A university group studies running, jumping and kicking on two legs. It needs an electric two-legged robot, without arms or head, that runs on turf and on a treadmill with no tether. The legs must be as long as an adult's, so that gaits can be compared. The group loads the upper body with its own gym plates to match the weight of arms and head.

The robot meets grit, dew and falls, but not rain. Every session starts and ends with the robot hanging from the laboratory's hoist. An emergency stop on the robot and another by radio must each cut power to the joints.

The maker is a robotics laboratory with a small machine shop. It has no money for moulds or dies, and two people assemble each robot with hand tools.

| Need | Target or limit |
|---|---|
| Volume | 2 a year |
| Standing height, over everything on top | at most 1.8 m |
| Hip centre to ground, leg straight | at least 0.8 m |
| Mass, ready to run with plates | at most 90 kg |
| Upper-body load | two 7.5 kg plates (354 mm across, 38 mm thick, 28 mm bore) and 5 kg of instruments |
| Landing | 2200 N up under one ankle, knee bent up to 35° |
| Leg motion | knee 115°; hip 95° forward and 40° outward |
| Hip and knee swing | 450°/s at nominal battery voltage |
| Upper body turning on the hips | ±40° |
| Supply, braking included | below 75 V d.c. |
| Running time | 20 minutes |
| Parts and shop time | €70,000 a robot |

**Design reasoning**

## What a landing asks of the joints

I split the leg into 400 mm of thigh, 410 mm of shank and 80 mm from ankle to sole. That puts the hip centre 890 mm up.

With the knee bent 35°, the knee stands 400 × 410 × sin 35° / 772 = 122 mm off the line from hip to ankle. The landing therefore needs 2200 × 0.122 = 268 N m at the knee.

Standing on one leg takes about 108 N m of hip roll, an estimate still to be tested. A landing at three times the weight asks for three times that, 324 N m. So knee, hip pitch and hip roll get the strongest drives. Hip yaw and waist can be weaker.

## Where the drives go

A swinging leg should be light at its far end, so the drives sit as high as they can.

| Choice | Options | Verdict |
|---|---|---|
| Reducer, on a motor of 0.32 N m/A at 50 A | 8:1, one stage | 16 × 8 = 128 N m; too weak for the knee |
| | 50:1 | 450°/s (7.85 rad/s) needs 7.85 × 50 × 0.32 = 126 V; over the limit |
| | **20.3:1, compound planetary** | 325 N m before losses |
| Knee drive | On the knee axis | The whole drive swings 400 mm from the hip |
| | **142 mm above the knee, with a link** | The drive swings at 258 mm |
| Ankle drives | At the ankle | A 131 mm drum leaves 80 − 65.5 = 14.5 mm for foot and roll |
| | **Both in the calf, with two rods** | Pitch and roll share both motors |

The three hip axes meet at one point, 162 mm out along a pitch axis that falls 15° outward. The hip centres are 313 mm apart. Each leg has six axes. A thirteenth, the waist, turns the torso.

## One gear set in nine drives

Waist, hips and knees share one gear set of module 1. The sun has 26 teeth, and four stepped planets have 26 and 19. The fixed ring has 78 and the output ring 71. The ratio is (1 + 78/26) / (1 − 78 × 19 / (71 × 26)) = 20.3.

At 320 N m each planet pushes the output ring with 320 / 0.0355 / 4 = 2254 N over an 11.5 mm face. With a form factor of 3.67 its root sees 2254 / 11.5 × 3.67 = 719 MPa. Case-hardened 16MnCr5 bears 700 to 1000 MPa for long. The low end isn't enough, so steel grade and gear life must be settled before release.

Two motor shapes drive this set:

- **Large, for hip pitch and knee.** The stator is 144 mm across and 15 mm long, and the back of the gear set nests inside the rotor. The drive is flat enough to sit beside the pelvis and in the thigh.
- **Medium, for waist, roll and yaw.** The stator is 106 mm across and 24 mm long, behind the gears. The 122 mm drum fits the hip. The roll motor is wound as strong as the large one, at 0.32 N m/A. Waist and yaw have 0.18.

Each output runs in a crossed roller bearing of 90 × 106 × 8 mm. If the hip pitch bearing took all 324 N m as tilt, it would carry 2 × 324 / 0.098 + 2200 = 8.8 kN, against a static rating of 17 kN.

## A knee link without dead centres

Crank and link form a 1:1 parallelogram with 45 mm arms. The crank stands 25° off the thigh's line with the leg straight and 155° off it at 130° of bend, so it never lines up with the link.

At the 35° landing the link carries 268 / (0.045 × sin 60°) = 6.9 kN. Its neck is 13 × 12 mm, which gives 44 MPa. A stub on the crank runs in a needle bearing in the inner thigh frame, so the drive's own bearing doesn't take the link's pull alone.

## An ankle worked from the calf

Each ankle drive gives 0.44 × 50 × 8 = 176 N m through one 8:1 planetary stage. On a 55 mm crank that is about 3.2 kN in the rod. With the foot square, the two rods act about 51 mm from the pitch axis and give 2 × 3.2 × 51 = 326 N m. The shank is also the housing of both drives, which saves two housings and their joints.

At about 76° of toe-up the upper crank would line up with its rod. A 10 mm steel pin across the shank's fork therefore stops the foot at 51 to 53°, just past the controller's limit of 50°. At the ankle's full torque the pin would dent the foot yoke, so the controller has to stop first. With power cut it can't, and the folding robot may push the foot onto the pin; how deep a dent that leaves has to be tested. If it is too deep, the yoke needs a hardened steel face there, which isn't in the model yet.

## Torso, plates and supply

The torso is a box of sheet panels on a milled base, a milled top and four corner posts. A 28 mm steel tube crosses it in two split clamps. It carries the plates, and the hoist lifts the robot by it.

Sixteen lithium cells in series give 57.6 V nominal and 67.2 V full. Eighteen would reach 75.6 V. When the battery can't take braking current, a chopper holds the rail at 73 V through 2.2 Ω, which is 33 A. The pack holds 690 Wh. It stands on two lipped rests at the back, held by four screws.

Stop button and radio relay are in series with the contactor's coil, so either cuts power to all joints. The logic stays on and keeps counting rotor turns.

## Making two a year

With no moulds or dies, everything is cut, turned, printed or bought. The cost aim decides three things: one gear set for nine drives, one driver board for all thirteen, and printed covers.

| Pieces | Material | Process, and what it asks |
|---|---|---|
| Pelvis, hips, thighs, shanks, feet | 7075-T6 | Milled; seats that must line up are cut in one set-up |
| Drive housings, lids, hubs | 7075-T6 | Turned, then milled |
| Gears and ring gears | 16MnCr5 | Hobbed or broached, case-hardened; seats ground afterwards |
| Axles, ankle crosses, rods, hip saddles | 42CrMo4 | Turned or milled; the saddles need a yield of at least 750 MPa |
| Torso base, top, clamps | 6061-T6 | Milled from plate |
| Torso panels | 5052-H32 | Laser-cut flat, with clinch nuts |
| Covers, guards, shoes | PA12 | Sintered; walls of about 2 mm in the large covers |
| Soles | Rubber | Laser-cut sheet |

Motors, bearings, rod ends, battery, computer, contactor and fasteners are bought.

## Cables through the joints

A 14 mm trunk loops from the torso to a junction in the pelvis. From there a 6 mm lead runs down each leg, through 11 mm bores in the hip drives. A loop in the thigh gives slack for the knee. Plugs part each lead at pelvis, hip, thigh and shin.

## Assembly and service

1. Build and close each 20:1 drive on the bench, with its gears timed and greased.
2. Press the foot's stop pin into the shank, build the ankle drives into it, then add foot and rods.
3. Build the thigh round the knee drive and join the shank to it.
4. Put the waist drive and the torso's base on the pelvis, then each hip pitch drive with its leg.
5. Build the rest of the torso on its base. Holes in the base let a key reach the waist drive's screws later.

Each planet carrier is reamed together with its plate. The two are a numbered pair, so a spare must be a pair too.

## Check against the brief

| Target | Verdict |
|---|---|
| 2 a year | Met; nothing needs a mould or die |
| Height 1.8 m | Met; about 1.62 m to the top of the plates |
| Hip to ground 0.8 m | Met; 890 mm |
| Mass 90 kg | Not shown; 75 kg by design. Adding up the pieces gives nearer 82 kg, and 87 with the instruments, to be weighed; past 90, the frames must be lightened |
| Upper-body load | Met; at three times their weight, a plate and all 5 kg at the tube's end put 34 N m on it at the clamp, or 25 MPa; 42CrMo4 yields at 500 or more |
| Landing 2200 N | Missed narrowly at hip roll: 324 N m against a 320 N m peak. The knee's 268 N m is within its drive if the gears lose under 17% |
| Leg motion | Met; 130°, 110° and 45°, limited in software |
| Swing 450°/s | 57.6 / (0.32 × 20.3) = 8.9 rad/s, or 508°/s unloaded; to be tested under load. Hip roll slows with its longer stator, and misses if that grows by more than 508 / 450, or 13%; standing asks for 14%, so it needs fewer turns |
| Upper-body turn ±40° | Met; ±45° |
| Below 75 V | 67.2 V full. Braking is held at 73 V, but the resistor takes only 33 A, while one drive can draw 43, and 300 J a pulse, 0.12 s at 2.4 kW; to be tested. After that the chopper switches off, so that the rail reaches 74 V and the motor windings take the energy, as described below; whether they do so before 75 V has to be tested too; if not, the resistor must take more current and energy |
| 20 minutes | 690 / (57.6 × 30) = 0.4 h, or 24 minutes at an estimated 30 A; to be tested |
| €70,000 | Not costed, which must be done before release; served by the shared gear set, the one driver board and the printed covers |
| Grit, dew and falls | Not shown; ball and crossed roller bearings are sealed, but the knee cranks' needle bearings need seals and the fans need filters, which the model lacks, and the loads of a fall have to be worked out |

These weak spots stay open:

- The pelvis will dip at the peak of a hard landing. Standing still on one leg already uses 108 of hip roll's 110 N m continuous rating, and at 87 kg it would take 108 × 87 / 75 = 125, too much to hold for long. The roll motor's stator must be longer than 24 mm, by 125 / 110 for standing, and its torque at 50 A greater by 324 / 320 and by whatever the bench shows the gears lose; drum and yoke grow with it, and the joint's top speed falls by the same share as that torque rises.
- The 320 N m ratings leave almost nothing for gear losses. The bench must show the true figure; above 1.5% of loss, the ratings must come down or the stators grow.
- The saddle under the hip roll drive is estimated at 435 MPa at peak hip pitch torque. The yield of 7075-T6, 503 MPa, is only 1.16 times that, so the saddle is made of 42CrMo4 with a yield of at least 750 MPa, 1.7 times the peak. It weighs 335 g, where aluminium would weigh 120. Both its fatigue life and whether the screws draw its stiffer ribs onto the roll housing have still to be worked out.
- A full landing on the toe's tip needs 2200 × 0.16 = 352 N m, more than the 326 N m that the ankle has with the foot square. At its weakest angle it has 280, so the controller must keep full landings within 280 / 2200 = 0.127 m of the ankle. Ankle roll also weakens toward the toe-up limit.
- There are no brakes, so the robot folds when power is cut. The driver boards short the motor windings when the contactor opens or the rail passes 74 V, so that it sinks slowly; the currents and the sinking have to be tested. It can still tip over its full 1.62 m, and from a run it falls further, so while it has power off the hoist people stay 2 m away, never ahead of it or behind it; they free it from the hoist with a cord from there, and stop it by radio before they hook it on again. The group has yet to be asked whether it can work so. It must be switched on hanging, to find its joint zeros.

The model that follows doesn't have the longer stator yet. Its release waits for that stator for the landing, for what is still to be worked out on the saddle and tested on the shorted windings for the people nearby, and for the other points left open above.

design.py (build123d, millimetres) builds the pieces and their assembly, and ends with product, the parts list, where each made piece names the folder of its shop programs. Its other words: bodies: what moves as one, the first standing still; joins: how the copies of a body hold; joints: a tree, each at 0 in the pose drawn; loops: pins that close a linkage; couples: gears, screws, belts and cables; cables: drawn only; order: each copy with the way it comes from, and how far; show: about six seconds of the product at work; yearly: how many are made in a year; spec: the ratings, loads, sizes and flows of such a product; drives: what moves each axis; tools: tool points with their payload; balances: it walks, flies, swims or balances; tolerances: datums, sizes and fits that matter, by piece. Part 1 of 5:

FILE: design.py
import math
from collections import defaultdict
from functools import cache

from build123d import *


# ---------------------------------------------------------------- skeleton
# Standing straight, x is the robot's left, y its back and z up. The origin is where the two hip pitch axes meet.
CANT = 15  # the hip pitch axes fall outward
HIP = 162  # along a pitch axis to where it meets the roll and yaw axes
THIGH = 400
SHANK = 410
ANKLE = 80  # ankle axes above the sole
FLIGHT = 849.3
LEAN, HEADING = 24.5, 8
WAIST = 15
POSE = {"right": dict(pitch=22, roll=-13, yaw=-7, knee=103, ankle_pitch=-30, ankle_roll=8),
        "left": dict(pitch=13, roll=28, yaw=22, knee=73, ankle_pitch=1, ankle_roll=8)}
# The ankle's two axes share the cranks' stroke: the controller allows full roll between -30 and 30 of pitch, and 10 of it at the ends. No pose in the ranges is a dead centre.
RANGE = dict(waist=(-45, 45), pitch=(-40, 110), roll=(-20, 45), yaw=(-40, 40), knee=(0, 130), ankle_pitch=(-50, 40), ankle_roll=(-30, 30))

# ---------------------------------------------------------------- fits and fasteners
SLIP, EASY = 0.04, 0.12  # off the diameter of a pilot; of a large one in a milled seat
BOND = 0.06  # play for adhesive
TIGHT, K5 = 0.04, 0.01  # on the diameter of a pressed shaft; of a bearing's seat
PRESS, CUP_FIT = 0.02, 0.015  # off a bore that takes a dowel or a ball bearing; a drawn cup (N6)
H6 = 0.01  # on a bore in which a bearing's outer ring slides
F7, PIN_FIT, BUSH_FIT = 0.02, 0.03, 0.03  # off a pin that runs in wrapped bushes; off its hole in the fork; what such a bush is sold over its H7 eye
NIP = 0.15  # the gap under what clamps a crossed roller bearing's ring, which may be 0.12 under its width
SHIM = 0.2  # hardened thrust washers, DIN 988
SNUG = 0.02  # play of a dowel in the piece that comes off it, and of the knee axle
LEAD = 0.4  # lead-in chamfer
RELIEF = 0.3  # a face that must not bear stands back by this
PITCH = {2.5: 0.45, 3: 0.5, 4: 0.7, 5: 0.8, 6: 1, 8: 1.25}
CORE = {2.5: 2.05, 3: 2.5, 4: 3.3, 5: 4.2, 6: 5, 8: 6.8}  # tap drills
CLEAR = {2.5: 2.9, 3: 3.4, 4: 4.5, 5: 5.5, 6: 6.6, 8: 9}
CAP_HEAD = {2.5: 4.5, 3: 5.5, 4: 7, 5: 8.5, 6: 10, 8: 13}  # ISO 4762
BUTTON_HEAD = {3: 5.7, 4: 7.6, 5: 9.5, 6: 10.5, 8: 14}  # ISO 7380
SUNK_HEAD = 2.24  # ISO 10642, in diameters
NUTS = {3: (5.5, 2.4), 6: (10, 3), 8: (13, 4)}  # across flats, height: ISO 4032, and ISO 4035 from M6
CLINCH = {3: (4.2, 6.3, 1.5), 4: (5.4, 7.9, 2)}  # self-clinching nuts: hole, body, height
CIRCLIP = {10: (9.6, 2.4, 3, 1.5), 12: (11.5, 3.3, 3.4, 1.7)}  # DIN 471, 1 thick: groove, gap, lug, plier hole
KEY = {2.5: 2, 3: 2.5, 4: 3, 5: 4, 6: 5, 8: 6}
SMALL_KEY = {3: 2, 4: 2.5, 5: 3, 6: 4, 8: 5}

# ---------------------------------------------------------------- 20:1 drives of waist, hips and knees
# The output faces +z, and the housing's front is z = 0. Both sizes share one 3K gear set.
MODULE = 1
SUN, WHEEL, PINION, FIXED_RING, OUTPUT_RING = 26, 26, 19, 78, 71
SHIFT = 0.4  # of the profiles, in modules: outward on planets and rings, inward on the sun
PLANETS = 4
BACKLASH, SPLINE_PLAY = 0.04, 0.02  # off each tooth; between a spline's flanks
CASE = 0.2  # depth of the teeth's hard skin, in modules
ORBIT = MODULE * (SUN + WHEEL) / 2
CARRIER_RATIO = 1 / (1 - FIXED_RING * PINION / (OUTPUT_RING * WHEEL))  # 5.07 turns for one of the output
RATIO = CARRIER_RATIO * (1 + FIXED_RING / SUN)  # 20.3
MAIN_BEARING = (90, 106, 8)  # full-complement crossed roller bearing CRBS 908 V, static rating 17 kN: bore, outside, width
THIN_BEARING = (20, 27, 4)  # 6704
NOSE_BEARING = (17, 23, 4)  # 6703
NEEDLES = (8, 12, 10)  # HK0810, one under each step of a planet
LIP_Z, STEP_Z, WALL_Z = -10.3, -14, -15  # the lip that carries the fixed ring; the planets' step; the back of the front wall
COLLAR_Z = {"large": -18, "medium": -26.5}  # the end of the fixed ring's seat
GEAR_FRONT, GEAR_BACK = -1.75, -24.75
CARRIER_FRONT, CARRIER_BACK, CARRIER_R, CARRIER_PLATE = -1.5, -25, 34, 3
POST = [(20, 0, 3), (30.5, -5, 3), (30.5, 5, 3)]  # a carrier's post fills the room between two planets
POST_ORBIT, POST_DOWEL_ORBIT = 29.8, 22.3
POST_GAP = 0.6  # a post's flanks are hollowed this far clear of the wheels' tips
FIXED_RING_D, FIXED_RING_BOLTS, LIP_BORE = 100, 92, 81
RING_NECK_R = 39.4  # the output ring's rim, where it runs inside the lip
COVER_T, COVER_GAP, SEAL_GAP = 1, 0.4, 0.2  # the gear cover; its room behind the carrier, and round the rotor's hub
FLANGE_D, FLANGE_Z, FLANGE_BOLTS, FLANGE_PILOT = 96, 9, 83, 36
KEEPERS = (0, 180)  # two screws keep the flange on the output ring; the link's screws take the other holes
LINK_DOWELS = (135, 225)  # through output ring, flange and link
LINK_BOLTS = {"large": (30, 60, 90, 120, 150, 210, 240, 270, 300, 330), "medium": (30, 60, 120, 150, 210, 240, 300, 330)}
RETAINER_T, RETAINER_BORE, RETAINER_D, RETAINER_BOLTS, RETAINER_RIM = 3, 101, 120, 112.5, 124
SUN_BORE, SUN_COLLAR, TUBE_D, TUBE_BORE, BUSH_FLANGE = 14, 22, 13, 11, 1
LID_T, LID_PILOT, BOARD_GAP = 3, 3, 2.5
DRUM = {"large": dict(d=162, back=-42, ribs=20, flute=5, bolts=153, screws=10, first=18),
        "medium": dict(d=122, back=-62, ribs=16, flute=4, bolts=114, screws=8, first=22.5)}
FLUTE_R = 10.5
LARGE_PILOT, MEDIUM_PILOT, CUP_Z = 136, 104, -80
MOTOR = {"large": dict(d=144, gap=120, bore=108, front=-21, stack=15, ends=4.5, slots=36),
         "medium": dict(d=106, gap=88, bore=78, front=-32, stack=24, ends=4, slots=36),
         "ankle": dict(d=120, gap=102, bore=93, front=-11, stack=22, ends=4, slots=36)}
AIR_GAP = 0.5
# A rotor's hub: the two ends of its boss, the faces of its web, the turned bore, the boss's radius and the rim's wall.
HUB = {"large": dict(nose=-28.5, end=-38, web=(-30, -33), bore=12, boss=16.5, wall=2.5),
       "medium": dict(nose=-28.5, end=-58, web=(-52, -55), bore=12, boss=16.5, wall=2.5),
       "ankle": dict(nose=-24.2, end=-30.5, web=(-29, -31.3), bore=4.6, boss=7.5, wall=1.5)}
BOARD_D, BOARD_HOLE, BOARD_T, BOARD_BOLTS = 76, 15, 1.6, 66
PHASE_HOLES = ((31, 12.6), (31, 0), (31, -12.6))  # the motor's leads are soldered in here
POWER_HOLES = ((-4, 31), (4, 31))  # and the power tail's plus and minus here
CAN_PLUG, HEAT_PLUG = 128, 205  # round the driver board's edge
GAP_PAD, GAP_PAD_T = (19.5, 27.5, -19, 19), 1  # under the bridge's transistors
MAGNET_D, SENSOR_R = 32, 18.6  # the encoder chip sits on the board's underside, beside the magnet

# ---------------------------------------------------------------- 8:1 ankle drives, built into the shank
ANKLE_MODULE = 0.6
ANKLE_SUN, ANKLE_PLANET, ANKLE_RING = 18, 54, 126
ANKLE_ORBIT = ANKLE_MODULE * (ANKLE_SUN + ANKLE_PLANET) / 2
ANKLE_RATIO = 1 + ANKLE_RING / ANKLE_SUN
ANKLE_BEARING = (60, 76, 8)  # CRBS 608 V, static rating 11.7 kN
SUN_BEARING = (6, 10, 3)  # MR106
ANKLE_NEEDLES = (10, 14, 12)  # HK1012
ANKLE_FACE, ANKLE_SEAT, ANKLE_WALL, ANKLE_CARRIER_BACK, ANKLE_RECESS = -1.5, -9.5, -10.5, -24, -6.3
ANKLE_SHOULDER = 2  # of the carrier, on which the crank clamps the output bearing
ANKLE_CARRIER_FRONT = ANKLE_SEAT - ANKLE_SHOULDER
ANKLE_RING_D, ANKLE_RING_BOLTS = 89, 83.5
ANKLE_LID_Z, ANKLE_LID_T, ANKLE_LID_D, ANKLE_LID_BOLTS = -38, 2, 131, 125.5
ANKLE_DISH_R, ANKLE_DISH, ANKLE_BOARD_Z = 43, (-31.8, -33.8), -37.5  # the lid is dished into the stator, for the driver board
ANKLE_CARRIER_R, ANKLE_POST_ORBIT, ANKLE_POST_D, CRANK_BOLTS = 32.3, 26, 12, 49
CAP_D, CAP_Z, CAP_WALL = 112, -45.5, 1.5

# ---------------------------------------------------------------- teeth of all drives
# In modules: tip and root from the shifted pitch circle, and the height of the root's round fillet.
# The planets' tips are short, to pass the housing's lip; so are the rings', to clear the planets' fillets.
PLANET_TEETH = dict(module=MODULE, shift=SHIFT, tip=0.8, root=1.25, fillet=0.35)
RING_TEETH = dict(module=MODULE, shift=SHIFT, tip=0.9, root=1.1, fillet=0.3)
ANKLE_TEETH = dict(module=ANKLE_MODULE, shift=0, tip=1, root=1.25, fillet=0)
GEARS = {"sun": dict(teeth=SUN, module=MODULE, shift=-SHIFT, tip=1, root=1.25, fillet=0.85),
         "wheel": dict(PLANET_TEETH, teeth=WHEEL),
         "pinion": dict(PLANET_TEETH, teeth=PINION),
         "pinion stub": dict(PLANET_TEETH, teeth=PINION, tip=-0.3),  # turned down, as the wheel's spline
         "fixed ring": dict(RING_TEETH, teeth=FIXED_RING),
         "output ring": dict(RING_TEETH, teeth=OUTPUT_RING),
         "ankle sun": dict(ANKLE_TEETH, teeth=ANKLE_SUN),
         "ankle planet": dict(ANKLE_TEETH, teeth=ANKLE_PLANET),
         "ankle ring": dict(ANKLE_TEETH, teeth=ANKLE_RING)}

# ---------------------------------------------------------------- pelvis and hips
PELVIS_FACE, PELVIS_TOP, PELVIS_WINDOW, PELVIS_POCKET = 32, 82, 120, 11
PELVIS_R = DRUM["large"]["d"] / 2
PELVIS_DROP = PELVIS_FACE * math.sin(math.radians(CANT))
PELVIS_SLOTS = ((-3, 36), (-27, 25), (-50, 18))  # height, length
PELVIS_PORT, PELVIS_PORT_Z, PLUG_Y, SOCKET_Y, SOCKET_Z, SOCKET_L = 28, 32, 51, 52, -20, 40
PITCH_FRONT = PELVIS_FACE + LID_T - DRUM["large"]["back"]  # the pitch drive's front, along its axis
PITCH_OUTPUT = PITCH_FRONT + FLANGE_Z
PITCH_CLOCK, PITCH_BOLTS = 18, (18, 54, 90, 126, 198, 234, 270, 306)
BELLY_BOLTS = (-14, 14)
YOKE_T, YOKE_R, YOKE_HALF, CHEEK_T, CHEEK_H, LEDGE = 14, 60, 53, 12, 80, 2
CHEEK_BOLTS, CHEEK_DOWELS, CHEEK_BOLT_Z = (-23, -12, 12, 23), (-33, 33), 7.5
CHEEK_END = HIP - PITCH_OUTPUT
HIP_CAP_D, HIP_CAP_T, HIP_CAP_BOLTS, HIP_GUARD_BOLTS = 78, 6, ((0, 29), (0, -29)), ((54, 26), (54, -26))
ROLL_FRONT = YOKE_HALF - FLANGE_Z  # the roll drive's output faces the back
ROLL_CAP_T = 16
ROLL_BEARING, ROLL_FLOAT = (25, 42, 9), 0.6  # 6905; its outer ring slides in the front cheek
FOOT_HALF, ROLL_FOOT, SADDLE_T = 42, 63, 5
FLANK_BAND = 0.02  # plus or minus, on the flanks of the roll housing's foot and of the saddle's ribs
FOOT_FLANK = FOOT_HALF - 2 * FLANK_BAND  # the foot goes in at the worst of both
SADDLE_BOLTS, SADDLE_DOWELS, SADDLE_BOLT_Z = (1, 12.5, 24), (-11, 36), 56
SADDLE_ENDS = (-26, 43)  # the ribs run on past the flange's screws at both ends
RIB_ROOT, FOOT_EDGE = 1, 1.5  # radii of the ribs' roots, and of the foot's edges, which clear them
YAW_FRONT = -(ROLL_FOOT + SADDLE_T + FLANGE_Z)
HEAD_Z, HEAD_T = YAW_FRONT + CUP_Z, 10
HEAD_BOLTS, HEAD_GROOVE = ((17, 40), (-17, 40), (17, -40), (-17, -40)), 2
TONGUE_PLAY = 0.3  # off the width of the pelvis's tongue in that groove

# ---------------------------------------------------------------- thigh and knee
# Plates of a leg are drawn with x toward the back, y up and z outward.
KNEE_DRIVE = 142  # the knee drive's axis above the knee
THIGH_HALF, THIGH_R, KNEE_R = 30, 88, 36
THIGH_TOP = HEAD_Z - HEAD_T + HEAD_GROOVE + THIGH - KNEE_DRIVE  # over the knee drive's axis
THIGH_RAIL, OUTER_WEB, INNER_WEB, KNEE_SEAT, KNEE_BOSS = 18, 22, 25, 26, 15
KNEE_CLOCK, KNEE_BOLTS = 270, (90, 126, 162, 198, 234, 270, 306, 342)
THIGH_HOLLOW = 70
THIGH_BOLTS = ((46, 63), (-46, 63), (-67, 45), (77, 15))
THIGH_DOWELS = ((-22, 82), (22, 82))
THIGH_SLOTS = (69, 55)  # heights of the long slots in the front and back walls
COVER_BOLTS = ((47, 82), (-47, 82), (-28, -109))
OUTER_COVER, INNER_COVER, COVER_WALL, COVER_SEAT = 53, 26, 2, 4.5
WELL_OPEN, WELL_WAYS = 7, (32, 148)  # the inner cover's two upper screw wells are open to its bevel from this height, in these directions
KNEE_CRANK, KNEE_PHASE = 45, 25  # the parallelogram; the cranks' angle forward of the thigh's axis when the leg is straight
KNEE_PIN, LINK_HALF, FORK_HALF, HEAD_HALF, AXLE_BOSS = 12, 6, 6.5, 14, 17
LINK_BUSH = (12, 14, 12)  # wrapped composite bush
KNEE_BEARING = (20, 42, 16)  # 3004, two rows
BRIDGE, CRANK_CHEEK_T = ((31, -26, 8), (49, -26, 9)), 10  # the back of the crank's fork
CRANK_RACE, CRANK_CUP, STUB_BORE = (20, 25, 12.5), (25, 32, 12), 12  # LR20x25x12.5 in HK2512, static rating 15 kN: the crank's second bearing
PIN_HEAD, PIN_HEAD_T = 4, 2  # a hinge pin's head: what it is wider than the pin, and its height

# ---------------------------------------------------------------- shank, ankle and foot
SHANK_IN, SHANK_OUT, CALF_R = -24, 14, 65.5
SHANK_MID = (SHANK_IN + SHANK_OUT) / 2
CALF = {"upper": (-6, -100), "lower": (-6, -226)}
GUARD_BOLTS, GUARD_W, GUARD_FRONT = (-130, -196), 46, ((-61, 9), (-104, -185), (-56, -369))
KNEE_NECK, FORK_FLOOR, FORK_ROOF = -40, -20, -343
ANKLE_CRANK, CRANK_HUB_R, BALL_REACH = 55, 31, 44
ARM_BACK, ARM_FACE, ARM_POCKET = 0.5, 11.5, 2  # an ankle crank's faces, off the shank's
CRANK_REST = {"upper": 194, "lower": 206}  # the cranks' angles with the foot square
HEEL = (50, 16)  # the heel bar, behind and above the ankle
ANKLE_STOP = (-3.5, 32.9 - SHANK)  # a pin across the fork, which the yoke's front lug meets just past the toe-up limit
BALL_D, BALL_W, BALL_NECK, BALL_BOLT, EYE_W, EYE_D, ROD_END = 22, 20, 12, 8, 8, 29, 36
ROD_D, ROD_THREAD = 10, 18
CROSS_HALF, CROSS_LONG, CROSS_R, ANKLE_PIN, ANKLE_FORK = 12, 18.5, 11, 10, 13.1
LUG_IN, LUG_OUT, LUG_R = 19.6, 31, 12
YOKE_FLOOR, FOOT_FLOOR = -42, -51
FOOT_TOE, FOOT_HEEL, FOOT_W, FOOT_CORNER = -160, 90, 100, 24
SOLE_T, CUSHION_T, FOOT_PLATE_T, SPINE_Z, SHOE_TOP, SHOE_TOE = 4, 6, 3.5, -59, -46, -54
FOOT_BOLTS = ((19, -9), (-19, -9), (19, 9), (-19, 9))
FOOT_DOWELS, HEEL_BAR_D, HEEL_EYE_R, HEEL_EYE_HALF = ((0, -9), (0, 9)), 18, 14, 17
ROLL_PIN, ROLL_PIN_IN, ROLL_PIN_SCREW = 24, 6.5, 13  # a roll pin's length; from the ankle to its inner end, and to its set screw
SHOE_BOLTS = ((0, -120), (0, 68))

# ---------------------------------------------------------------- torso
WAIST_FRONT = PELVIS_TOP - HEAD_GROOVE + HEAD_T - CUP_Z
BASE_Z, BASE_T, TOP_Z, TOP_T = WAIST_FRONT + FLANGE_Z, 12, 588, 8
TORSO_X, TORSO_Y, PANEL_T, BACK_T = 128, 88, 2, 3  # half the frame's width and depth
PANEL_LOW, PANEL_HIGH = BASE_Z, TOP_Z + TOP_T
POST_LEG, POST_WALL, POST_LOW, POST_HIGH = 30, 3, BASE_Z + BASE_T, TOP_Z
POST_HOLES = ((25, 264), (25, 430), (7, 561), (25, 319), (25, 375), (7, 281))  # from the corner, height; sides and back use the first three
TOP_ROW, BASE_ROW, SIDE_ROW = (-106, -54, 0, 54, 106), (-54, 54), (-45, 0, 45)
SHELF_Z, SHELF_ROW, HATCH_ROW = 450, (-28, 28), (-84, 84)  # two screws hold the shelf alone, and two the hatch too
COMPUTER_Z, COMPUTER_BOLTS = 520, ((-53, 517), (53, 517), (-53, 570), (53, 570))
BUMPER_BOLTS = ((-54, 243), (0, 243), (54, 243))
BAR_Z, BAR_D, BAR_BORE, BAR_HALF, BAR_EDGE, CLAMP_X, CLAMP_W = 515, 28, 22, 280, 1, 105, 24
PLATE_D, PLATE_T, PLATE_X = 354, 38, 142
WASHER_D, WASHER_T = 122, 7
COLLAR_D, COLLAR_W, COLLAR_SCREW = 45, 16, 8  # set collar DIN 705 A28
PACK_HALF, PACK_LOW, PACK_HIGH, PACK_IN, PACK_OUT = 72, 262, 540, 62, 146
PACK_BOLTS = ((-80, 290), (80, 290), (-80, 504), (80, 504))
PACK_KEY, PACK_LIFT = 22, 3  # inside the torso the pack's upper corners are rounder, so that it enters one way only; it is lifted over its rests' lips
PACK_RESTS, PACK_LIP = (-50, 50), (42, 46, 2)  # two ribs under the pack; their lips: from, to, height
SHELL_T, SHELL_SPLIT, SHELL_SEAT = 20, 400, 3.5
SHELL_EDGE, SHELL_ROWS = 10, {"lower": (215, 380), "upper": (455, 575)}  # the shells' screws go into the corner posts
SHELL_BOLTS = {which: [(k * (TORSO_X - SHELL_EDGE), z) for z in row for k in (1, -1)] for which, row in SHELL_ROWS.items()}
FAN_Y, FAN_Z, FAN_BOLTS, DUCT = 36, 345, 32, (14, 60, 272, 384, 11)  # duct: front, back, bottom, top, height
DUCT_BOLTS, DUCT_SEAT = ((36, 285), (36, 376)), 4
STOP_AT, ANTENNA_AT, LOOP_HOLES, TRUNK_Y, RADIO_AT = (-62, 48), (78, -40), ((-76, -55), (12, 24)), 64, (48, 52)
CABLE_BUSH = 15
CORNER_AT, HATCH_HALF, HATCH_LOW, HATCH_T = (112, -72), 108, 251, 1.5
GRIP_Y, GRIP_SPAN, GRIP_H, PACK_GRIP_Z, PACK_GRIP_SPAN, PACK_GRIP_H = -45, 66, 34, 385, 150, 42
SHELF_Y, MODULE_X, MODULE_BOLTS = -58, 46, 60
POWER_AT, POWER_BOLTS, POWER_SIZE, STANDOFF = (0, -55), (100, 44), (116, 56), 10
CONTACTOR_AT, FUSE_AT, LOGIC_FUSE_AT, IMU_AT, RESISTOR_AT = (92, 5), (-92, 5), (-52, 58), (52, 58), (90, -54)
POWER_STUDS = {"contactor": (50, 6), "battery minus": (-36, 15), "resistor plus": (50, -8), "resistor minus": (38, -20)}  # on the power board
BLADE_FUSES = {"right": (14, 6), "left": (26, 6), "waist": (38, 6)}  # their holders' pegs
LOGIC_PLUGS = {"19 V in": -40, "right fan": -32, "stop circuit": -24, "left fan": -16, "drives": -8}  # along its front edge
WAIST_ACCESS = (-22.5, 67.5, 112.5, 202.5)  # as the waist turns, a key reaches all of its drive's screws through these holes

LOW = (Align.CENTER, Align.CENTER, Align.MIN)
HIGH = (Align.CENTER, Align.CENTER, Align.MAX)
CUT = Mode.SUBTRACT
FLIP = Rot(180, 0, 0)


# ================================================================ sketches and features
def polar(r, angle):
    return r * math.cos(math.radians(angle)), r * math.sin(math.radians(angle))


def evenly(count, first=0):
    return [first + 360 * k / count for k in range(count)]


def circle_of(d, angles, z=0):
    """Places on a bolt circle."""
    return [Pos(*polar(d / 2, a), z) for a in angles]


def broken(points):
    """The corners of a half section; a third number chamfers that corner."""
    out = []
    for before, p, after in zip([points[-1], *points], points, [*points[1:], points[0]]):
        if len(p) == 2:
            out.append(p)
        else:
            out += [tuple(p[i] + (q[i] - p[i]) * p[2] / math.dist(p[:2], q[:2]) for i in (0, 1)) for q in (before, after)]
    return out


def half_section(points):
    """The sketch of a turned piece, from its corners (radius, z)."""
    return Face(Wire.make_polygon([(r, 0, z) for r, z in broken(points)]))


def outline(*circles, z=0, inset=0):
    """Arcs (x, y, radius) joined anticlockwise by their tangents; a negative radius is hollow."""
    circles = [(x, y, r - inset) for x, y, r in circles]
    pairs = list(zip(circles, circles[1:] + circles[:1]))
    normals = [math.atan2(b[1] - a[1], b[0] - a[0]) - math.acos((a[2] - b[2]) / math.dist(a[:2], b[:2])) for a, b in pairs]
    on = lambda c, t: (c[0] + c[2] * math.cos(t), c[1] + c[2] * math.sin(t), z)
    edges = []
    for (a, b), came, goes in zip(pairs, normals[-1:] + normals, normals):
        sweep = (goes - came) % math.tau if a[2] > 0 else -((came - goes) % math.tau)
        edges += [Edge.make_three_point_arc(on(a, came), on(a, came + sweep / 2), on(a, goes)), Edge.make_line(on(a, goes), on(b, goes))]
    return Face(Wire(edges))


def rounded_box(x0, x1, y0, y1, r):
    return (x0 + r, y0 + r, r), (x1 - r, y0 + r, r), (x1 - r, y1 - r, r), (x0 + r, y1 - r, r)


def slab(circles, z0, z1, mode=Mode.ADD, on=Plane.XY):
    """Extrudes an outline from z0 to z1."""
    extrude(on * outline(*circles, z=z0), z1 - z0, dir=on.z_dir, mode=mode)


def block(x0, x1, y0, y1, z0, z1, mode=Mode.ADD):
    with Locations(((x0 + x1) / 2, (y0 + y1) / 2, (z0 + z1) / 2)):
        Box(abs(x1 - x0), abs(y1 - y0), abs(z1 - z0), mode=mode)


def disc(d, z0, z1, at=((0, 0),), mode=Mode.ADD):
    with Locations(*[(x, y, (z0 + z1) / 2) for x, y in at]):
        Cylinder(d / 2, abs(z1 - z0), mode=mode)


def trough(r0, r1, z0, z1, at=Location()):
    """A flat groove round the axis."""
    with Locations(at):
        add(Solid.revolve(half_section([(r0, z0), (r1, z0), (r1, z1), (r0, z1)]), 360, Axis.Z), mode=CUT)


def sink(at, points):
    """Cuts a round hollow, given by its side from the mouth down, at each place."""
    tool = Solid.revolve(half_section([(0, points[0][1]), *points, (0, points[-1][1])]), 360, Axis.Z)
    with Locations(*at):
        add(tool, mode=CUT)


def drilled(at, d, depth):
    sink(at, [(d / 2, 0), (d / 2, -depth)])


def seat(at, d, depth):
    """A reamed or bored hole with its lead-in."""
    sink(at, [(d / 2 + LEAD, 0), (d / 2, -LEAD), (d / 2, -depth)])


def dowel_seat(at, d, depth, fit=-PRESS):
    """A blind hole for a dowel, with the drill's point."""
    seat(at, d + fit, depth)
    sink(at, [(d / 2 - 0.1, 0), (d / 2 - 0.1, -depth), (0.05, -depth - 0.28 * d)])


def tapped(at, m, depth):
    """A blind thread, and the tap drill's run-out under it."""
    sink(at, [(m / 2, 0), (m / 2, -depth), (CORE[m] / 2, -depth), (CORE[m] / 2, -depth - 2 * PITCH[m])])


def counterbored(at, m, head, depth):
    sink(at, [(CAP_HEAD[m] / 2 + 0.3, 0), (CAP_HEAD[m] / 2 + 0.3, -head), (CLEAR[m] / 2, -head), (CLEAR[m] / 2, -depth)])


def countersunk(at, m, depth):
    sink(at, [(SUNK_HEAD * m / 2, 0), (CLEAR[m] / 2, (CLEAR[m] - SUNK_HEAD * m) / 2), (CLEAR[m] / 2, -depth)])


def facing(at, way):
    """A place whose z points along way."""
    return Location(Plane(at, z_dir=way))


def tip_r(name, kind="gear"):
    g = GEARS[name]
    return g["module"] * (g["teeth"] / 2 + g["shift"] + (-g["tip"] if kind == "ring" else g["tip"]))


def flanks(name, kind="gear"):
    """For each gap of a gear or ring, or tooth of a spline that fits that gear, 20 degree involute: points down one flank, over the root and up the other flank."""
    g, pressure, way = GEARS[name], math.radians(20), -1 if kind == "ring" else 1
    teeth, module = g["teeth"], g["module"]
    r = module * teeth / 2
    base = r * math.cos(pressure)
    root, tip = r + module * (g["shift"] - way * g["root"]), tip_r(name, kind)
    foot = root + way * module * g["fillet"]
    involute = lambda a: math.tan(a) - a
    width = module * (math.pi / 2 + 2 * g["shift"] * math.tan(pressure)) + {"gear": -BACKLASH, "ring": BACKLASH, "spline": SPLINE_PLAY - BACKLASH}[kind]
    side = [(q, math.degrees(width / (2 * r) + involute(pressure) - involute(math.acos(min(base / q, 1))))) for q in (tip, (tip + foot) / 2 if g["fillet"] else r, foot)]
    if teeth < 20 and not g["fillet"]:  # the hob leaves a fillet at the root
        side[2] = foot, side[2][1] + 1
    if kind == "spline":  # it bears on the flanks only
        side[0], side[2] = ((tip + 0.03) / math.cos(math.radians(side[0][1])), side[0][1]), (foot + 0.05, side[2][1])
    middle = 0 if kind == "ring" else 180 / teeth
    side = [(q, way * (middle - t)) for q, t in side]
    bottom = [(root, 0)] if g["fillet"] and kind != "spline" else []
    return [[polar(q, a - t) for q, t in side + bottom] + [polar(q, a + t) for q, t in side[::-1]] for a in evenly(teeth, middle)]


def gear(name, z, kind="gear"):
    """The sketch of a gear with a tooth on +x, or of a ring's or spline's opening with a gap there."""
    gaps, edges = [[(x, y, z) for x, y in gap] for gap in flanks(name, kind)], []
    for gap, after in zip(gaps, gaps[1:] + gaps[:1]):
        if len(gaps) > 100:
            runs = [gap[0:3:2], gap[-3::2]]  # the flanks of so large a ring are flat to 0.02
        else:
            runs = [gap[:3], gap[-3:]]
        runs += [gap[2:-2], [gap[-1], after[0]]]
        edges += [Edge.make_three_point_arc(*run) if len(run) == 3 else Edge.make_line(*run) for run in runs]
    return Face(Wire(edges))


def handed(make):
    """The right leg's piece is the left one's mirror image."""
    @cache
    def mirrored():
        with BuildPart() as piece:
            add(mirror(make(), Plane.XY, mode=Mode.PRIVATE))
        return piece.part
    return mirrored


# ================================================================ bought parts
@cache
def make_screw(standard, m, length):
    """ISO 4762 cap, ISO 7380 button, ISO 10642 countersunk and ISO 4026 set screws."""
    tip = [(m / 2, -length + 0.12 * m), (0.38 * m, -length), (0, -length)]
    if standard == "ISO4762":
        top, head, key = m, [(0, m), (CAP_HEAD[m] / 2, m, 0.1 * m), (CAP_HEAD[m] / 2, 0), (m / 2, 0)], KEY[m]
    elif standard == "ISO7380":
        r, top, key = BUTTON_HEAD[m] / 2, 0.55 * m, SMALL_KEY[m]
        head = [(0, top), (0.45 * r, top), (0.8 * r, 0.55 * top), (r, 0.15 * top), (r, 0), (m / 2, 0)]
    elif standard == "ISO10642":
        top, head, key = 0, [(0, 0), (SUNK_HEAD * m / 2, 0), (m / 2, (1 - SUNK_HEAD) * m / 2)], SMALL_KEY[m]
    else:
        top, head, key = 0, [(0, 0), (m / 2, 0)], m / 2
    with BuildPart() as screw:
        revolve(half_section(head + tip), Axis.Z)
        with BuildSketch(Plane.XY.offset(top)):
            RegularPolygon(key / 2, 6, major_radius=False)
        extrude(amount=-0.4 * m, mode=CUT)
    return screw.part


@cache
def make_dowel(d, length, pull=0):
    """ISO 8734; ISO 8735 has a thread to pull it by."""
    with BuildPart() as dowel:
        revolve(half_section([(0, 0), (d / 2, 0, 0.5), (d / 2, length, 0.5), (0, length)]), Axis.Z)
        if pull:
            drilled([Pos(0, 0, length)], pull, d)
    return dowel.part


@cache
def make_hinge_pin(d, grip, grooved=True):
    """Hardened and ground, with its head on z = 0, and a groove for a circlip past its grip."""
    r, groove = (d - F7) / 2, CIRCLIP[d][0] / 2
    end = [(r, -grip), (groove, -grip), (groove, -grip - 1.1), (r, -grip - 1.1), (r, -grip - 2.5, LEAD), (0, -grip - 2.5)] if grooved else [(r, -grip, LEAD), (0, -grip)]
    with BuildPart() as pin:
        revolve(half_section([(0, PIN_HEAD_T), ((d + PIN_HEAD) / 2, PIN_HEAD_T, LEAD), ((d + PIN_HEAD) / 2, 0), (r, 0), *end]), Axis.Z)
    return pin.part


@cache
def make_roll_pin():
    """Hardened and ground, with a groove for a set screw's tip."""
    r, z = (ANKLE_PIN - F7) / 2, ROLL_PIN_SCREW - ROLL_PIN_IN
    with BuildPart() as pin:
        revolve(half_section([(0, 0), (r, 0, 0.5), (r, z - 2.2), (4.5, z - 2.2), (4.5, z + 2.2), (r, z + 2.2), (r, ROLL_PIN, 0.5), (0, ROLL_PIN)]), Axis.Z)
    return pin.part


@cache
def make_circlip(d):
    groove, gap, lug, hole = CIRCLIP[d]
    inner, across = groove / 2, (gap + lug) / 2
    with BuildPart() as ring:
        with BuildSketch():
            with Locations((0, 0.36)):
                Circle(inner + 1.44)
            with Locations((-across, -0.6 * inner), (across, -0.6 * inner)):
                Rectangle(lug, inner + 3.3, align=(Align.CENTER, Align.MAX))
            Circle(inner + 3.3, mode=Mode.INTERSECT)
            Circle(inner, mode=CUT)
            Rectangle(gap, 2 * groove, align=(Align.CENTER, Align.MAX), mode=CUT)
            with Locations(*[(k * across, -math.sqrt((inner + 3.3 - hole) ** 2 - across ** 2)) for k in (1, -1)]):
                Circle(hole / 2, mode=CUT)
        extrude(amount=1)
    return ring.part


@cache
def make_flat_ring(bore, d, t):
    """A thrust washer, an encoder's magnet, or a needle bearing's inner ring."""
    with BuildPart() as ring:
        disc(d, 0, t)
        disc(bore, 0, t, mode=CUT)
    return ring.part


@cache
def make_gap_pad():
    with BuildPart() as pad:
        slab(rounded_box(*GAP_PAD, 1), 0, GAP_PAD_T)
    return pad.part


@cache
def make_clinch_nut(m):
    shank, body, height = CLINCH[m]
    with BuildPart() as nut:
        revolve(half_section([(m / 2, height), (body / 2, height), (body / 2, 0), (shank / 2, 0), (shank / 2, -0.9), (m / 2, -0.9)]), Axis.Z)
    return nut.part


@cache
def make_race(size, outer):
    """One ring of a ball or crossed roller bearing."""
    bore, d, w = size
    mid, gap, ridge = (bore + d) / 4, (d - bore) / 14, (d - bore) / 9
    if outer:
        corners = [(mid + gap, 0), (d / 2, 0, 0.3), (d / 2, w, 0.3), (mid + gap, w), (mid + gap, w / 2 + ridge), (mid + gap + ridge, w / 2), (mid + gap, w / 2 - ridge)]
    else:
        reach = 2 * gap + ridge - 0.04
        corners = [(bore / 2, 0, 0.3), (mid - gap, 0), (mid - gap, w / 2 - ridge), (mid + gap - 0.04, w / 2 - ridge), (mid - gap + reach, w / 2), (mid + gap - 0.04, w / 2 + ridge), (mid - gap, w / 2 + ridge), (mid - gap, w), (bore / 2, w, 0.3)]
    with BuildPart() as race:
        revolve(half_section(corners), Axis.Z)
    return race.part


@cache
def make_sleeve(size, over=0):
    """A wrapped bush, or a drawn cup with its needles."""
    bore, d, w = size
    with BuildPart() as cup:
        revolve(half_section([(bore / 2 + 0.015, 0), ((d + over) / 2, 0, 0.4), ((d + over) / 2, w, 0.4), (bore / 2 + 0.015, w)]), Axis.Z)
    return cup.part


@cache
def make_stator(size):
    m = MOTOR[size]
    with BuildPart() as stack:
        disc(m["d"], m["front"], m["front"] - m["stack"])
        chamfer(stack.edges().filter_by(GeomType.CIRCLE), 0.3)
        disc(m["gap"], m["front"], m["front"] - m["stack"], mode=CUT)
        with Locations((0, 0, m["front"] - m["stack"] / 2)), PolarLocations(m["gap"] / 2, m["slots"]):
            Box(2, 1.5, m["stack"], mode=CUT)  # slot mouths
    return stack.part


@cache
def make_windings(size):
    m = MOTOR[size]
    inner, outer = m["gap"] / 2 + 1, m["d"] / 2 - 2.5
    with BuildPart() as windings:
        for face, way in ((m["front"], 1), (m["front"] - m["stack"], -1)):
            crown = face + way * m["ends"]
            revolve(half_section([(inner, face), (outer, face), (outer, crown, 1.3), (inner, crown, 1.3)]), Axis.Z)
            with Locations((0, 0, crown)), PolarLocations((inner + outer) / 2, m["slots"]):
                Box(outer - inner + 2, 1, m["ends"] * 1.4, mode=CUT)  # between the coils
    return windings.part


@cache
def make_magnets(size):
    m = MOTOR[size]
    front, back = m["front"] + 1, m["front"] - m["stack"] - 1
    with BuildPart() as rotor:
        revolve(half_section([(m["bore"] / 2, front, 0.3), (m["gap"] / 2 - AIR_GAP, front), (m["gap"] / 2 - AIR_GAP, back), (m["bore"] / 2, back, 0.3)]), Axis.Z)
        with Locations((0, 0, (front + back) / 2)), PolarLocations(m["gap"] / 2 - AIR_GAP, m["slots"] * 10 // 9):
            Box(4, 0.6, front - back, mode=CUT)  # between the magnets
    return rotor.part


# ================================================================ the 20:1 drives
def flutes(size, z0, z1, skip=()):
    """The grooves between a drum's cooling ribs."""
    drum = DRUM[size]
    angles = evenly(drum["ribs"], drum["first"] + 180 / drum["ribs"])
    disc(2 * FLUTE_R, z0, z1, [polar(drum["d"] / 2 + FLUTE_R - drum["flute"], a) for a in angles if not (skip and skip[0] < a % 360 < skip[1])], CUT)


def drum_bolts(size, z=0):
    drum = DRUM[size]
    return circle_of(drum["bolts"], evenly(drum["screws"], drum["first"]), z)


def housing_section(size, r=None):
    drum, motor = DRUM[size], MOTOR[size]
    r, bore, seat_r, face = r or drum["d"] / 2, (motor["d"] + BOND) / 2, MAIN_BEARING[1] / 2, -NIP
    front = [(seat_r, face, LEAD)]
    if size == "large":  # a rim centres the retainer inside it and the thigh outside it
        rim, face = (RETAINER_RIM - EASY) / 2, 0
        front += [(RETAINER_D / 2, -NIP), (RETAINER_D / 2, RETAINER_T, LEAD), (rim, RETAINER_T, LEAD), (rim, 0)]
    return [*front, (r, face, LEAD), (r, drum["back"], LEAD), (bore, drum["back"], LEAD), (bore, motor["front"]), (bore - 1.5, motor["front"]), (bore - 1.5, COLLAR_Z[size]),
            (FIXED_RING_D / 2, COLLAR_Z[size], LEAD), (FIXED_RING_D / 2, STEP_Z), (LIP_BORE / 2, STEP_Z), (LIP_BORE / 2, LIP_Z), (seat_r - 1.8, LIP_Z), (seat_r - 1.8, -MAIN_BEARING[2]), (seat_r, -MAIN_BEARING[2])]


FIXED_RING_ANGLES, FIXED_RING_DOWELS = evenly(8), evenly(4, 22.5)
FIXED_RING_SCREWS = circle_of(FIXED_RING_BOLTS, FIXED_RING_ANGLES, LIP_Z)
RING_BOLTS = (36, 180, 324)  # the black hip ring's screws
# The M3 screws that close a drive before it is mounted: circle and angles.
RETAINER_SCREWS = {"large": (RETAINER_BOLTS, evenly(12, 15)), "medium": (113, (0, 180))}
LID_SCREWS = {"large": (DRUM["large"]["bolts"], RING_BOLTS), "medium": RETAINER_SCREWS["medium"]}
LID_GRIP = 5  # of the medium lid, under its screws' heads


def housing_holes(size):
    back = DRUM[size]["back"]
    drilled(drum_bolts(size), CLEAR[4], -back)
    countersunk(FIXED_RING_SCREWS, 4, 4)
    seat(circle_of(FIXED_RING_BOLTS, FIXED_RING_DOWELS, LIP_Z), 4 - PRESS, LIP_Z - STEP_Z)
    tapped(circle_of(*RETAINER_SCREWS[size], -NIP), 3, 7)
    tapped([p * FLIP for p in circle_of(*LID_SCREWS[size], back)], 3, 7)


@cache
def make_large_housing():
    drum = DRUM["large"]
    with BuildPart() as housing:
        revolve(half_section(housing_section("large")), Axis.Z)
        trough(FIXED_RING_D / 2 + 3.5, (MOTOR["large"]["d"] + BOND) / 2 - 1.5, COLLAR_Z["large"], WALL_Z)  # for the windings
        flutes("large", 0, drum["back"])
        with BuildSketch():
            for a in evenly(drum["screws"], drum["first"] - 14):
                SlotArc(CenterArc((0, 0), 67.5, a + 4, 20), 8)  # lightening
        extrude(amount=WALL_Z + 3, mode=CUT)
        housing_holes("large")
        tapped(circle_of(drum["bolts"], RING_BOLTS), 3, 7)
    return housing.part


@cache
def make_medium_housing():
    with BuildPart() as housing:
        revolve(half_section(housing_section("medium")), Axis.Z)
        flutes("medium", 0, DRUM["medium"]["back"])
        housing_holes("medium")
    return housing.part


ROLL_BLANK_R, CABLE_GROOVE = 77, (0, 8 - ROLL_FOOT - FLUTE_R)


@cache
def make_roll_housing():
    """The medium housing with a foot on its -y side, for the yaw drive's saddle."""
    r, back = DRUM["medium"]["d"] / 2, DRUM["medium"]["back"]
    half = FOOT_FLANK
    foot = [(k * (half - FOOT_EDGE), FOOT_EDGE - ROLL_FOOT, FOOT_EDGE) for k in (-1, 1)]
    with BuildPart() as housing:
        slab([(0, 0, r), (-half - 10, -49, -10), *foot, (half + 10, -49, -10)], back, 0)
        revolve(half_section(housing_section("medium", ROLL_BLANK_R)), Axis.Z, mode=Mode.INTERSECT)
        flutes("medium", 0, back, skip=(205, 335))
        disc(2 * FLUTE_R, 0, back, [CABLE_GROOVE], CUT)  # cable way
        housing_holes("medium")
        on_foot = lambda row: [facing((k * half, -SADDLE_BOLT_Z, y - ROLL_FRONT), (k, 0, 0)) for k in (1, -1) for y in row]
        tapped(on_foot(SADDLE_BOLTS), 5, 11.5)
        dowel_seat(on_foot(SADDLE_DOWELS), 6, 15)
    return housing.part


def retainer_section(size):
    r = (RETAINER_D - EASY) / 2 if size == "large" else DRUM[size]["d"] / 2
    return [(RETAINER_BORE / 2, 0, LEAD), (r, 0, LEAD), (r, RETAINER_T, LEAD), (RETAINER_BORE / 2, RETAINER_T, LEAD)]


@cache
def make_retainer(size):
    with BuildPart() as retainer:
        revolve(half_section(retainer_section(size)), Axis.Z)
        countersunk(circle_of(*RETAINER_SCREWS[size], RETAINER_T), 3, RETAINER_T)
        if size == "medium":
            drilled(drum_bolts(size, RETAINER_T), CLEAR[4], RETAINER_T)
    return retainer.part


def pilot_r(size):
    """A lid is centred in the stator's seat."""
    return (MOTOR[size]["d"] + BOND - SLIP) / 2


def lid_section(size):
    """A plate with the rotor's rear bearing; the medium one goes on as a cup round the driver board."""
    drum, pilot = DRUM[size], pilot_r(size)
    r, z, d = drum["d"] / 2, drum["back"], THIN_BEARING[1]
    front = [(d / 2 - 1, z - 1), ((d + H6) / 2, z - 1), ((d + H6) / 2, z + LID_PILOT, LEAD), (pilot, z + LID_PILOT, LEAD), (pilot, z), (r, z, LEAD)]
    floor = z - LID_T
    if size == "large":
        spigot = (LARGE_PILOT - EASY) / 2
        return [*front, (r, floor, LEAD), (spigot, floor), (spigot, floor - BOARD_GAP, LEAD), (d / 2 - 1, floor - BOARD_GAP)]
    spigot = (MEDIUM_PILOT - SLIP) / 2
    return [*front, (r, CUP_Z, LEAD), (spigot, CUP_Z), (spigot, CUP_Z - 1.5, LEAD), (50, CUP_Z - 1.5), (50, floor - BOARD_GAP), (d / 2 - 1, floor - BOARD_GAP)]


BOARD_ANGLES = evenly(3, 60)


def board_seat(floor, face, d):
    """Sinks the lid's back round three posts for the driver board, and round the land that takes its heat."""
    with BuildSketch(Plane.XY.offset(floor), mode=Mode.PRIVATE) as hollow:
        Circle(d / 2)
        with Locations(*circle_of(BOARD_BOLTS, BOARD_ANGLES)):
            Circle(3.5, mode=CUT)
    extrude(hollow.sketch, face - floor, mode=CUT)
    slab(rounded_box(*GAP_PAD, 1), floor, face + GAP_PAD_T)


@cache
def make_lid(size):
    """Closed but for the motor's leads, which are potted in their holes."""
    drum = DRUM[size]
    z, face = drum["back"], drum["back"] - LID_T - BOARD_GAP
    with BuildPart() as lid:
        revolve(half_section(lid_section(size)), Axis.Z)
        trough(17, pilot_r(size) - 1.8, z + LID_PILOT, z + 0.8)
        flutes(size, z, CUP_Z)
        board_seat(z - LID_T + 1.2, face, 130 if size == "large" else 88)
        drilled(drum_bolts(size, z), CLEAR[4], 20)
        drilled(circle_of(BOARD_BOLTS, BOARD_ANGLES, z + 1), 3, z + 1 - face)
        if size == "large":
            countersunk([p * FLIP for p in circle_of(*LID_SCREWS[size], z - LID_T)], 3, LID_T)
            drilled([Pos(56, 0, z + 1)], 16, 6)  # phase leads
            drilled(circle_of(114, [-HEAT_PLUG], z + 1), 12, 6)  # thermistor
        else:
            counterbored([p * FLIP for p in circle_of(*LID_SCREWS[size], CUP_Z)], 3, z - LID_GRIP - CUP_Z, z - CUP_Z)
            disc(2 * FLUTE_R, z, CUP_Z - 2, [CABLE_GROOVE], CUT)  # cable way
            slab([(0, -44, 4), (0, -64, 4)], CUP_Z - 2, CUP_Z + 8, CUT)
            slab([(41, -6, 7), (41, 6, 7)], z + 1, face, CUT)  # phase leads
            slab([(*polar(r, -HEAT_PLUG), 4) for r in (42.5, 44.5)], z + 1, face, CUT)  # thermistor
    return lid.part


FIXED_RING_BACK = CARRIER_BACK - COVER_T
FIXED_RING_SECTION = [(38, STEP_Z), ((FIXED_RING_D - EASY) / 2, STEP_Z, LEAD), ((FIXED_RING_D - EASY) / 2, FIXED_RING_BACK, LEAD), (38, FIXED_RING_BACK)]

@cache
def make_fixed_ring():
    with BuildPart() as ring:
        revolve(half_section(FIXED_RING_SECTION), Axis.Z)
        extrude(gear("fixed ring", STEP_Z, "ring"), FIXED_RING_BACK - STEP_Z, dir=(0, 0, 1), mode=CUT)
        drilled(circle_of(FIXED_RING_BOLTS, FIXED_RING_ANGLES, STEP_Z), 4, STEP_Z - FIXED_RING_BACK)
        seat(circle_of(FIXED_RING_BOLTS, FIXED_RING_DOWELS, STEP_Z), 4 + SNUG, STEP_Z - FIXED_RING_BACK)
    return ring.part


def gear_cover_section(size):
    """Centred in the ring's teeth and sealed to its back; a narrow gap round the rotor's hub keeps the grease in."""
    ring, d, back, plate = ("ankle ring", ANKLE_RING_D, ANKLE_CARRIER_BACK, ANKLE_CARRIER_R) if size == "ankle" else ("fixed ring", FIXED_RING_D, CARRIER_BACK, CARRIER_R + 1)
    spigot, rim, wall, bore = tip_r(ring, "ring") - BOND / 2, d / 2 - 0.2, plate + 1, HUB[size]["boss"] + SEAL_GAP
    seam, floor = back - COVER_T, back - CARRIER_PLATE - COVER_GAP
    return [(bore, floor), (wall, floor), (wall, back - 0.1), (spigot, back - 0.1, 0.3), (spigot, seam), (rim, seam), (rim, seam - COVER_T),
            (wall + COVER_T, seam - COVER_T), (wall + COVER_T, floor - COVER_T), (bore, floor - COVER_T)]


@cache
def make_gear_cover(size):
    with BuildPart() as cover:
        revolve(half_section(gear_cover_section(size)), Axis.Z)
    return cover.part


OUTPUT_RING_SECTION = [(34.5, -2), (MAIN_BEARING[0] / 2, -2, LEAD), (MAIN_BEARING[0] / 2, -MAIN_BEARING[2]), (47.3, -MAIN_BEARING[2]), (47.3, LIP_Z + 0.5), (RING_NECK_R, LIP_Z + 0.5), (RING_NECK_R, STEP_Z + 0.5, LEAD), (34.5, STEP_Z + 0.5)]


@cache
def make_output_ring():
    with BuildPart() as ring:
        revolve(half_section(OUTPUT_RING_SECTION), Axis.Z)
        extrude(gear("output ring", 0, "ring"), STEP_Z, dir=(0, 0, 1), mode=CUT)
        drilled(circle_of(FLANGE_BOLTS, evenly(12)), 4, -LIP_Z)
        seat(circle_of(FLANGE_BOLTS, LINK_DOWELS, -2), 4 - PRESS, -LIP_Z - 2)
    return ring.part


NOSE_Z = 3
FLANGE_SECTION = [((TUBE_D + BOND) / 2, FLANGE_Z + 2, LEAD), ((FLANGE_PILOT - SLIP) / 2, FLANGE_Z + 2, LEAD), ((FLANGE_PILOT - SLIP) / 2, FLANGE_Z), (FLANGE_D / 2, FLANGE_Z, LEAD), (FLANGE_D / 2, 0),
                  (MAIN_BEARING[0] / 2, 0), (MAIN_BEARING[0] / 2, NIP - 2, LEAD), (CARRIER_R + 3.2, NIP - 2), (CARRIER_R + 3.2, NOSE_Z), ((NOSE_BEARING[1] + H6) / 2, NOSE_Z, LEAD),
                  ((NOSE_BEARING[1] + H6) / 2, NOSE_Z + NOSE_BEARING[2]), (10.5, NOSE_Z + NOSE_BEARING[2]), (10.5, NOSE_Z + NOSE_BEARING[2] + 0.5), ((TUBE_D + BOND) / 2, NOSE_Z + NOSE_BEARING[2] + 0.5)]


def dowel_holes(face, depth, way=Location()):
    """Where the output ring's dowels pass through a piece."""
    seat([p * way for p in circle_of(FLANGE_BOLTS, LINK_DOWELS, face)], 4 + SNUG, depth)


@cache
def make_output_flange():
    with BuildPart() as flange:
        revolve(half_section(FLANGE_SECTION), Axis.Z)
        drilled(circle_of(FLANGE_BOLTS, LINK_BOLTS["large"], FLANGE_Z), CLEAR[4], 12)
        counterbored(circle_of(FLANGE_BOLTS, KEEPERS, FLANGE_Z), 4, 4.5, 12)
        dowel_holes(FLANGE_Z, 12)
    return flange.part


def tube_ends(size):
    return DRUM[size]["back"] - LID_T - BOARD_GAP - BOARD_T - BUSH_FLANGE, FLANGE_Z + 2


@cache
def make_cable_tube(size):
    """Turns with the output, and keeps the cable off the sun."""
    with BuildPart() as tube:
        disc(TUBE_D, *tube_ends(size))
        disc(TUBE_BORE, *tube_ends(size), mode=CUT)
    return tube.part


TUBE_BUSH_SECTION = [((TUBE_D + EASY) / 2, BUSH_FLANGE), (8.5, BUSH_FLANGE, 0.3), (8.5, 0), ((BOARD_HOLE - BOND) / 2, 0), ((BOARD_HOLE - BOND) / 2, -BOARD_T, 0.3), ((TUBE_D + EASY) / 2, -BOARD_T, 0.3)]


@cache
def make_tube_bush():
    """Guides the cable tube's free end in the driver board."""
    with BuildPart() as bush:
        revolve(half_section(TUBE_BUSH_SECTION), Axis.Z)
    return bush.part


REAR_BEARING, SUN_END = -0.7, -4.7  # from the housing's back; the bearing floats 0.3 off the floor of its seat


def sun_section(size):
    """Its teeth run on into the rotor hub as a spline. The three bearings are pressed on it, and their outer rings slide."""
    back, end, nose, journal, collar = DRUM[size]["back"], HUB[size]["end"], (NOSE_BEARING[0] + K5) / 2, (THIN_BEARING[0] + K5) / 2, SUN_COLLAR / 2
    shoulder = back + REAR_BEARING + THIN_BEARING[2]
    return [(SUN_BORE / 2, NOSE_Z + NOSE_BEARING[2]), (nose, NOSE_Z + NOSE_BEARING[2], LEAD), (nose, NOSE_Z), (journal, NOSE_Z, LEAD), (journal, CARRIER_FRONT), (collar, CARRIER_FRONT), (collar, STEP_Z),
            (tip_r("sun"), STEP_Z), (tip_r("sun"), end), (collar, end), (collar, shoulder), (journal, shoulder), (journal, back + SUN_END, LEAD), (SUN_BORE / 2, back + SUN_END)]


@cache
def make_sun(size):
    end = HUB[size]["end"]
    with BuildPart() as sun:
        revolve(half_section(sun_section(size)), Axis.Z)
        disc(2 * tip_r("sun") + 1, STEP_Z, end, mode=CUT)
        extrude(gear("sun", STEP_Z), end - STEP_Z, dir=(0, 0, 1))
        disc(SUN_BORE, STEP_Z, end, mode=CUT)
    return sun.part


def hub_rim(size):
    """The magnets' seat, the inside of its wall, and the front of the flange that they stop on."""
    rim = (MOTOR[size]["bore"] - BOND) / 2
    return rim, rim - HUB[size]["wall"], MOTOR[size]["front"] + 2


def hub_section(size):
    """As turned, before the cup is hollowed round the boss."""
    hub, (rim, inside, front) = HUB[size], hub_rim(size)
    step = inside if hub["nose"] < front else hub["boss"]
    return [(hub["bore"], hub["nose"]), (step, hub["nose"]), (step, front), (rim + 1.5, front), (rim + 1.5, front - 1), (rim, front - 1), (rim, hub["web"][1], LEAD),
            (hub["boss"], hub["web"][1]), (hub["boss"], hub["end"]), (hub["bore"], hub["end"])]


@cache
def make_rotor_hub(size):
    """A closed cup that carries the magnets round the gear set, or behind it in the medium drive; its boss runs in the gear cover."""
    _, inside, front = hub_rim(size)
    with BuildPart() as hub:
        revolve(half_section(hub_section(size)), Axis.Z)
        trough(HUB[size]["boss"], inside, front, HUB[size]["web"][0])
        extrude(gear("ankle sun" if size == "ankle" else "sun", 0, "spline"), -60, dir=(0, 0, 1), mode=CUT)
    return hub.part


PLANET_BORE = NEEDLES[1] - CUP_FIT
WHEEL_BORE, WHEEL_LEAD = 17, 1.6  # as turned, before the spline is broached; the chamfer clears the corner of the pinion's shoulder
PINION_SECTION = [(PLANET_BORE / 2, GEAR_FRONT, 0.3), (tip_r("pinion"), GEAR_FRONT), (tip_r("pinion"), STEP_Z), (tip_r("pinion stub"), STEP_Z), (tip_r("pinion stub"), GEAR_BACK), (PLANET_BORE / 2, GEAR_BACK, 0.3)]
WHEEL_SECTION = [(WHEEL_BORE / 2, STEP_Z, WHEEL_LEAD), (tip_r("wheel"), STEP_Z), (tip_r("wheel"), GEAR_BACK), (WHEEL_BORE / 2, GEAR_BACK)]
TIMING_MARK = 11.4


@cache
def make_planet_pinion():
    """Behind a shoulder its teeth run on into the wheel as a close spline, which carries the torque; the two are bonded in a fixture that times them."""
    with BuildPart() as pinion:
        extrude(gear("pinion", GEAR_BACK), GEAR_FRONT - GEAR_BACK, dir=(0, 0, 1))
        trough(tip_r("pinion stub"), tip_r("pinion") + 1, STEP_Z, GEAR_BACK)
        for end in (Pos(0, 0, GEAR_FRONT), Pos(0, 0, GEAR_BACK) * FLIP):
            sink([end], [(PLANET_BORE / 2 + 0.3, 0), (PLANET_BORE / 2, -0.3), (PLANET_BORE / 2, -12)])
    return pinion.part


@cache
def make_planet_wheel():
    """A dimple marks a tooth that is in line with one of the pinion's. As the carrier goes in, one dimple points straight outward and the other three point the same way as it."""
    with BuildPart() as wheel:
        extrude(gear("wheel", GEAR_BACK), STEP_Z - GEAR_BACK, dir=(0, 0, 1))
        extrude(gear("pinion stub", GEAR_BACK, "spline"), STEP_Z - GEAR_BACK, dir=(0, 0, 1), mode=CUT)
        sink([Pos(0, 0, STEP_Z)], [(WHEEL_BORE / 2 + WHEEL_LEAD, 0), (WHEEL_BORE / 2, -WHEEL_LEAD)])
        drilled([Pos(TIMING_MARK, 0, STEP_Z)], 1, 0.4)
    return wheel.part


PLANET_ANGLES, POST_ANGLES = evenly(PLANETS), evenly(PLANETS, 180 / PLANETS)
CARRIER_TOP, CARRIER_BORE = CARRIER_FRONT + THIN_BEARING[2], THIN_BEARING[1] + BOND / 2
POST_DOWELS = circle_of(2 * POST_DOWEL_ORBIT, POST_ANGLES[::2], CARRIER_BACK)


@cache
def make_carrier():
    with BuildPart() as carrier:
        disc(2 * CARRIER_R, CARRIER_FRONT, CARRIER_TOP)
        for a in POST_ANGLES:
            slab(POST, CARRIER_BACK, CARRIER_FRONT, on=Plane(Rot(0, 0, a)))
        disc(2 * (tip_r("wheel") + POST_GAP), CARRIER_BACK, CARRIER_FRONT, [polar(ORBIT, a) for a in PLANET_ANGLES], CUT)
        seat([Pos(0, 0, CARRIER_TOP)], CARRIER_BORE, THIN_BEARING[2])
        seat([p * FLIP for p in circle_of(2 * ORBIT, PLANET_ANGLES, CARRIER_FRONT)], NEEDLES[0] - PRESS, THIN_BEARING[2])
        tapped([p * FLIP for p in circle_of(2 * POST_ORBIT, POST_ANGLES, CARRIER_BACK)], 4, 9)
        seat([p * FLIP for p in POST_DOWELS], 4 - PRESS, CARRIER_TOP - CARRIER_BACK)
    return carrier.part


@cache
def make_carrier_plate():
    """Its pin and dowel holes are reamed in line with its carrier's, and the two stay a pair."""
    with BuildPart() as plate:
        disc(2 * CARRIER_R + 2, CARRIER_BACK, CARRIER_BACK - CARRIER_PLATE)
        drilled([Pos(0, 0, CARRIER_BACK)], 30, CARRIER_PLATE)
        drilled(circle_of(2 * ORBIT, PLANET_ANGLES, CARRIER_BACK), NEEDLES[0], CARRIER_PLATE)
        drilled(POST_DOWELS, 4, CARRIER_PLATE)
        countersunk([p * FLIP for p in circle_of(2 * POST_ORBIT, POST_ANGLES, CARRIER_BACK - CARRIER_PLATE)], 4, CARRIER_PLATE)
    return plate.part


@cache
def make_driver_board():
    with BuildPart() as board:
        disc(BOARD_D, 0, BOARD_T)
        disc(BOARD_HOLE, 0, BOARD_T, mode=CUT)
        disc(3.2, 0, BOARD_T, [polar(BOARD_BOLTS / 2, -a) for a in BOARD_ANGLES], CUT)
        disc(3, 0, BOARD_T, PHASE_HOLES + POWER_HOLES, CUT)
    return board.part


# ================================================================ the 8:1 ankle drives
ANKLE_RING_BACK = ANKLE_CARRIER_BACK - COVER_T
ANKLE_RING_SECTION = [(36, ANKLE_WALL), (ANKLE_RING_D / 2, ANKLE_WALL, LEAD), (ANKLE_RING_D / 2, ANKLE_RING_BACK, LEAD), (36, ANKLE_RING_BACK)]
ANKLE_RING_ANGLES, ANKLE_RING_DOWELS, ANKLE_RING_DOWEL_DEPTH = evenly(8, 22.5), evenly(4), 7
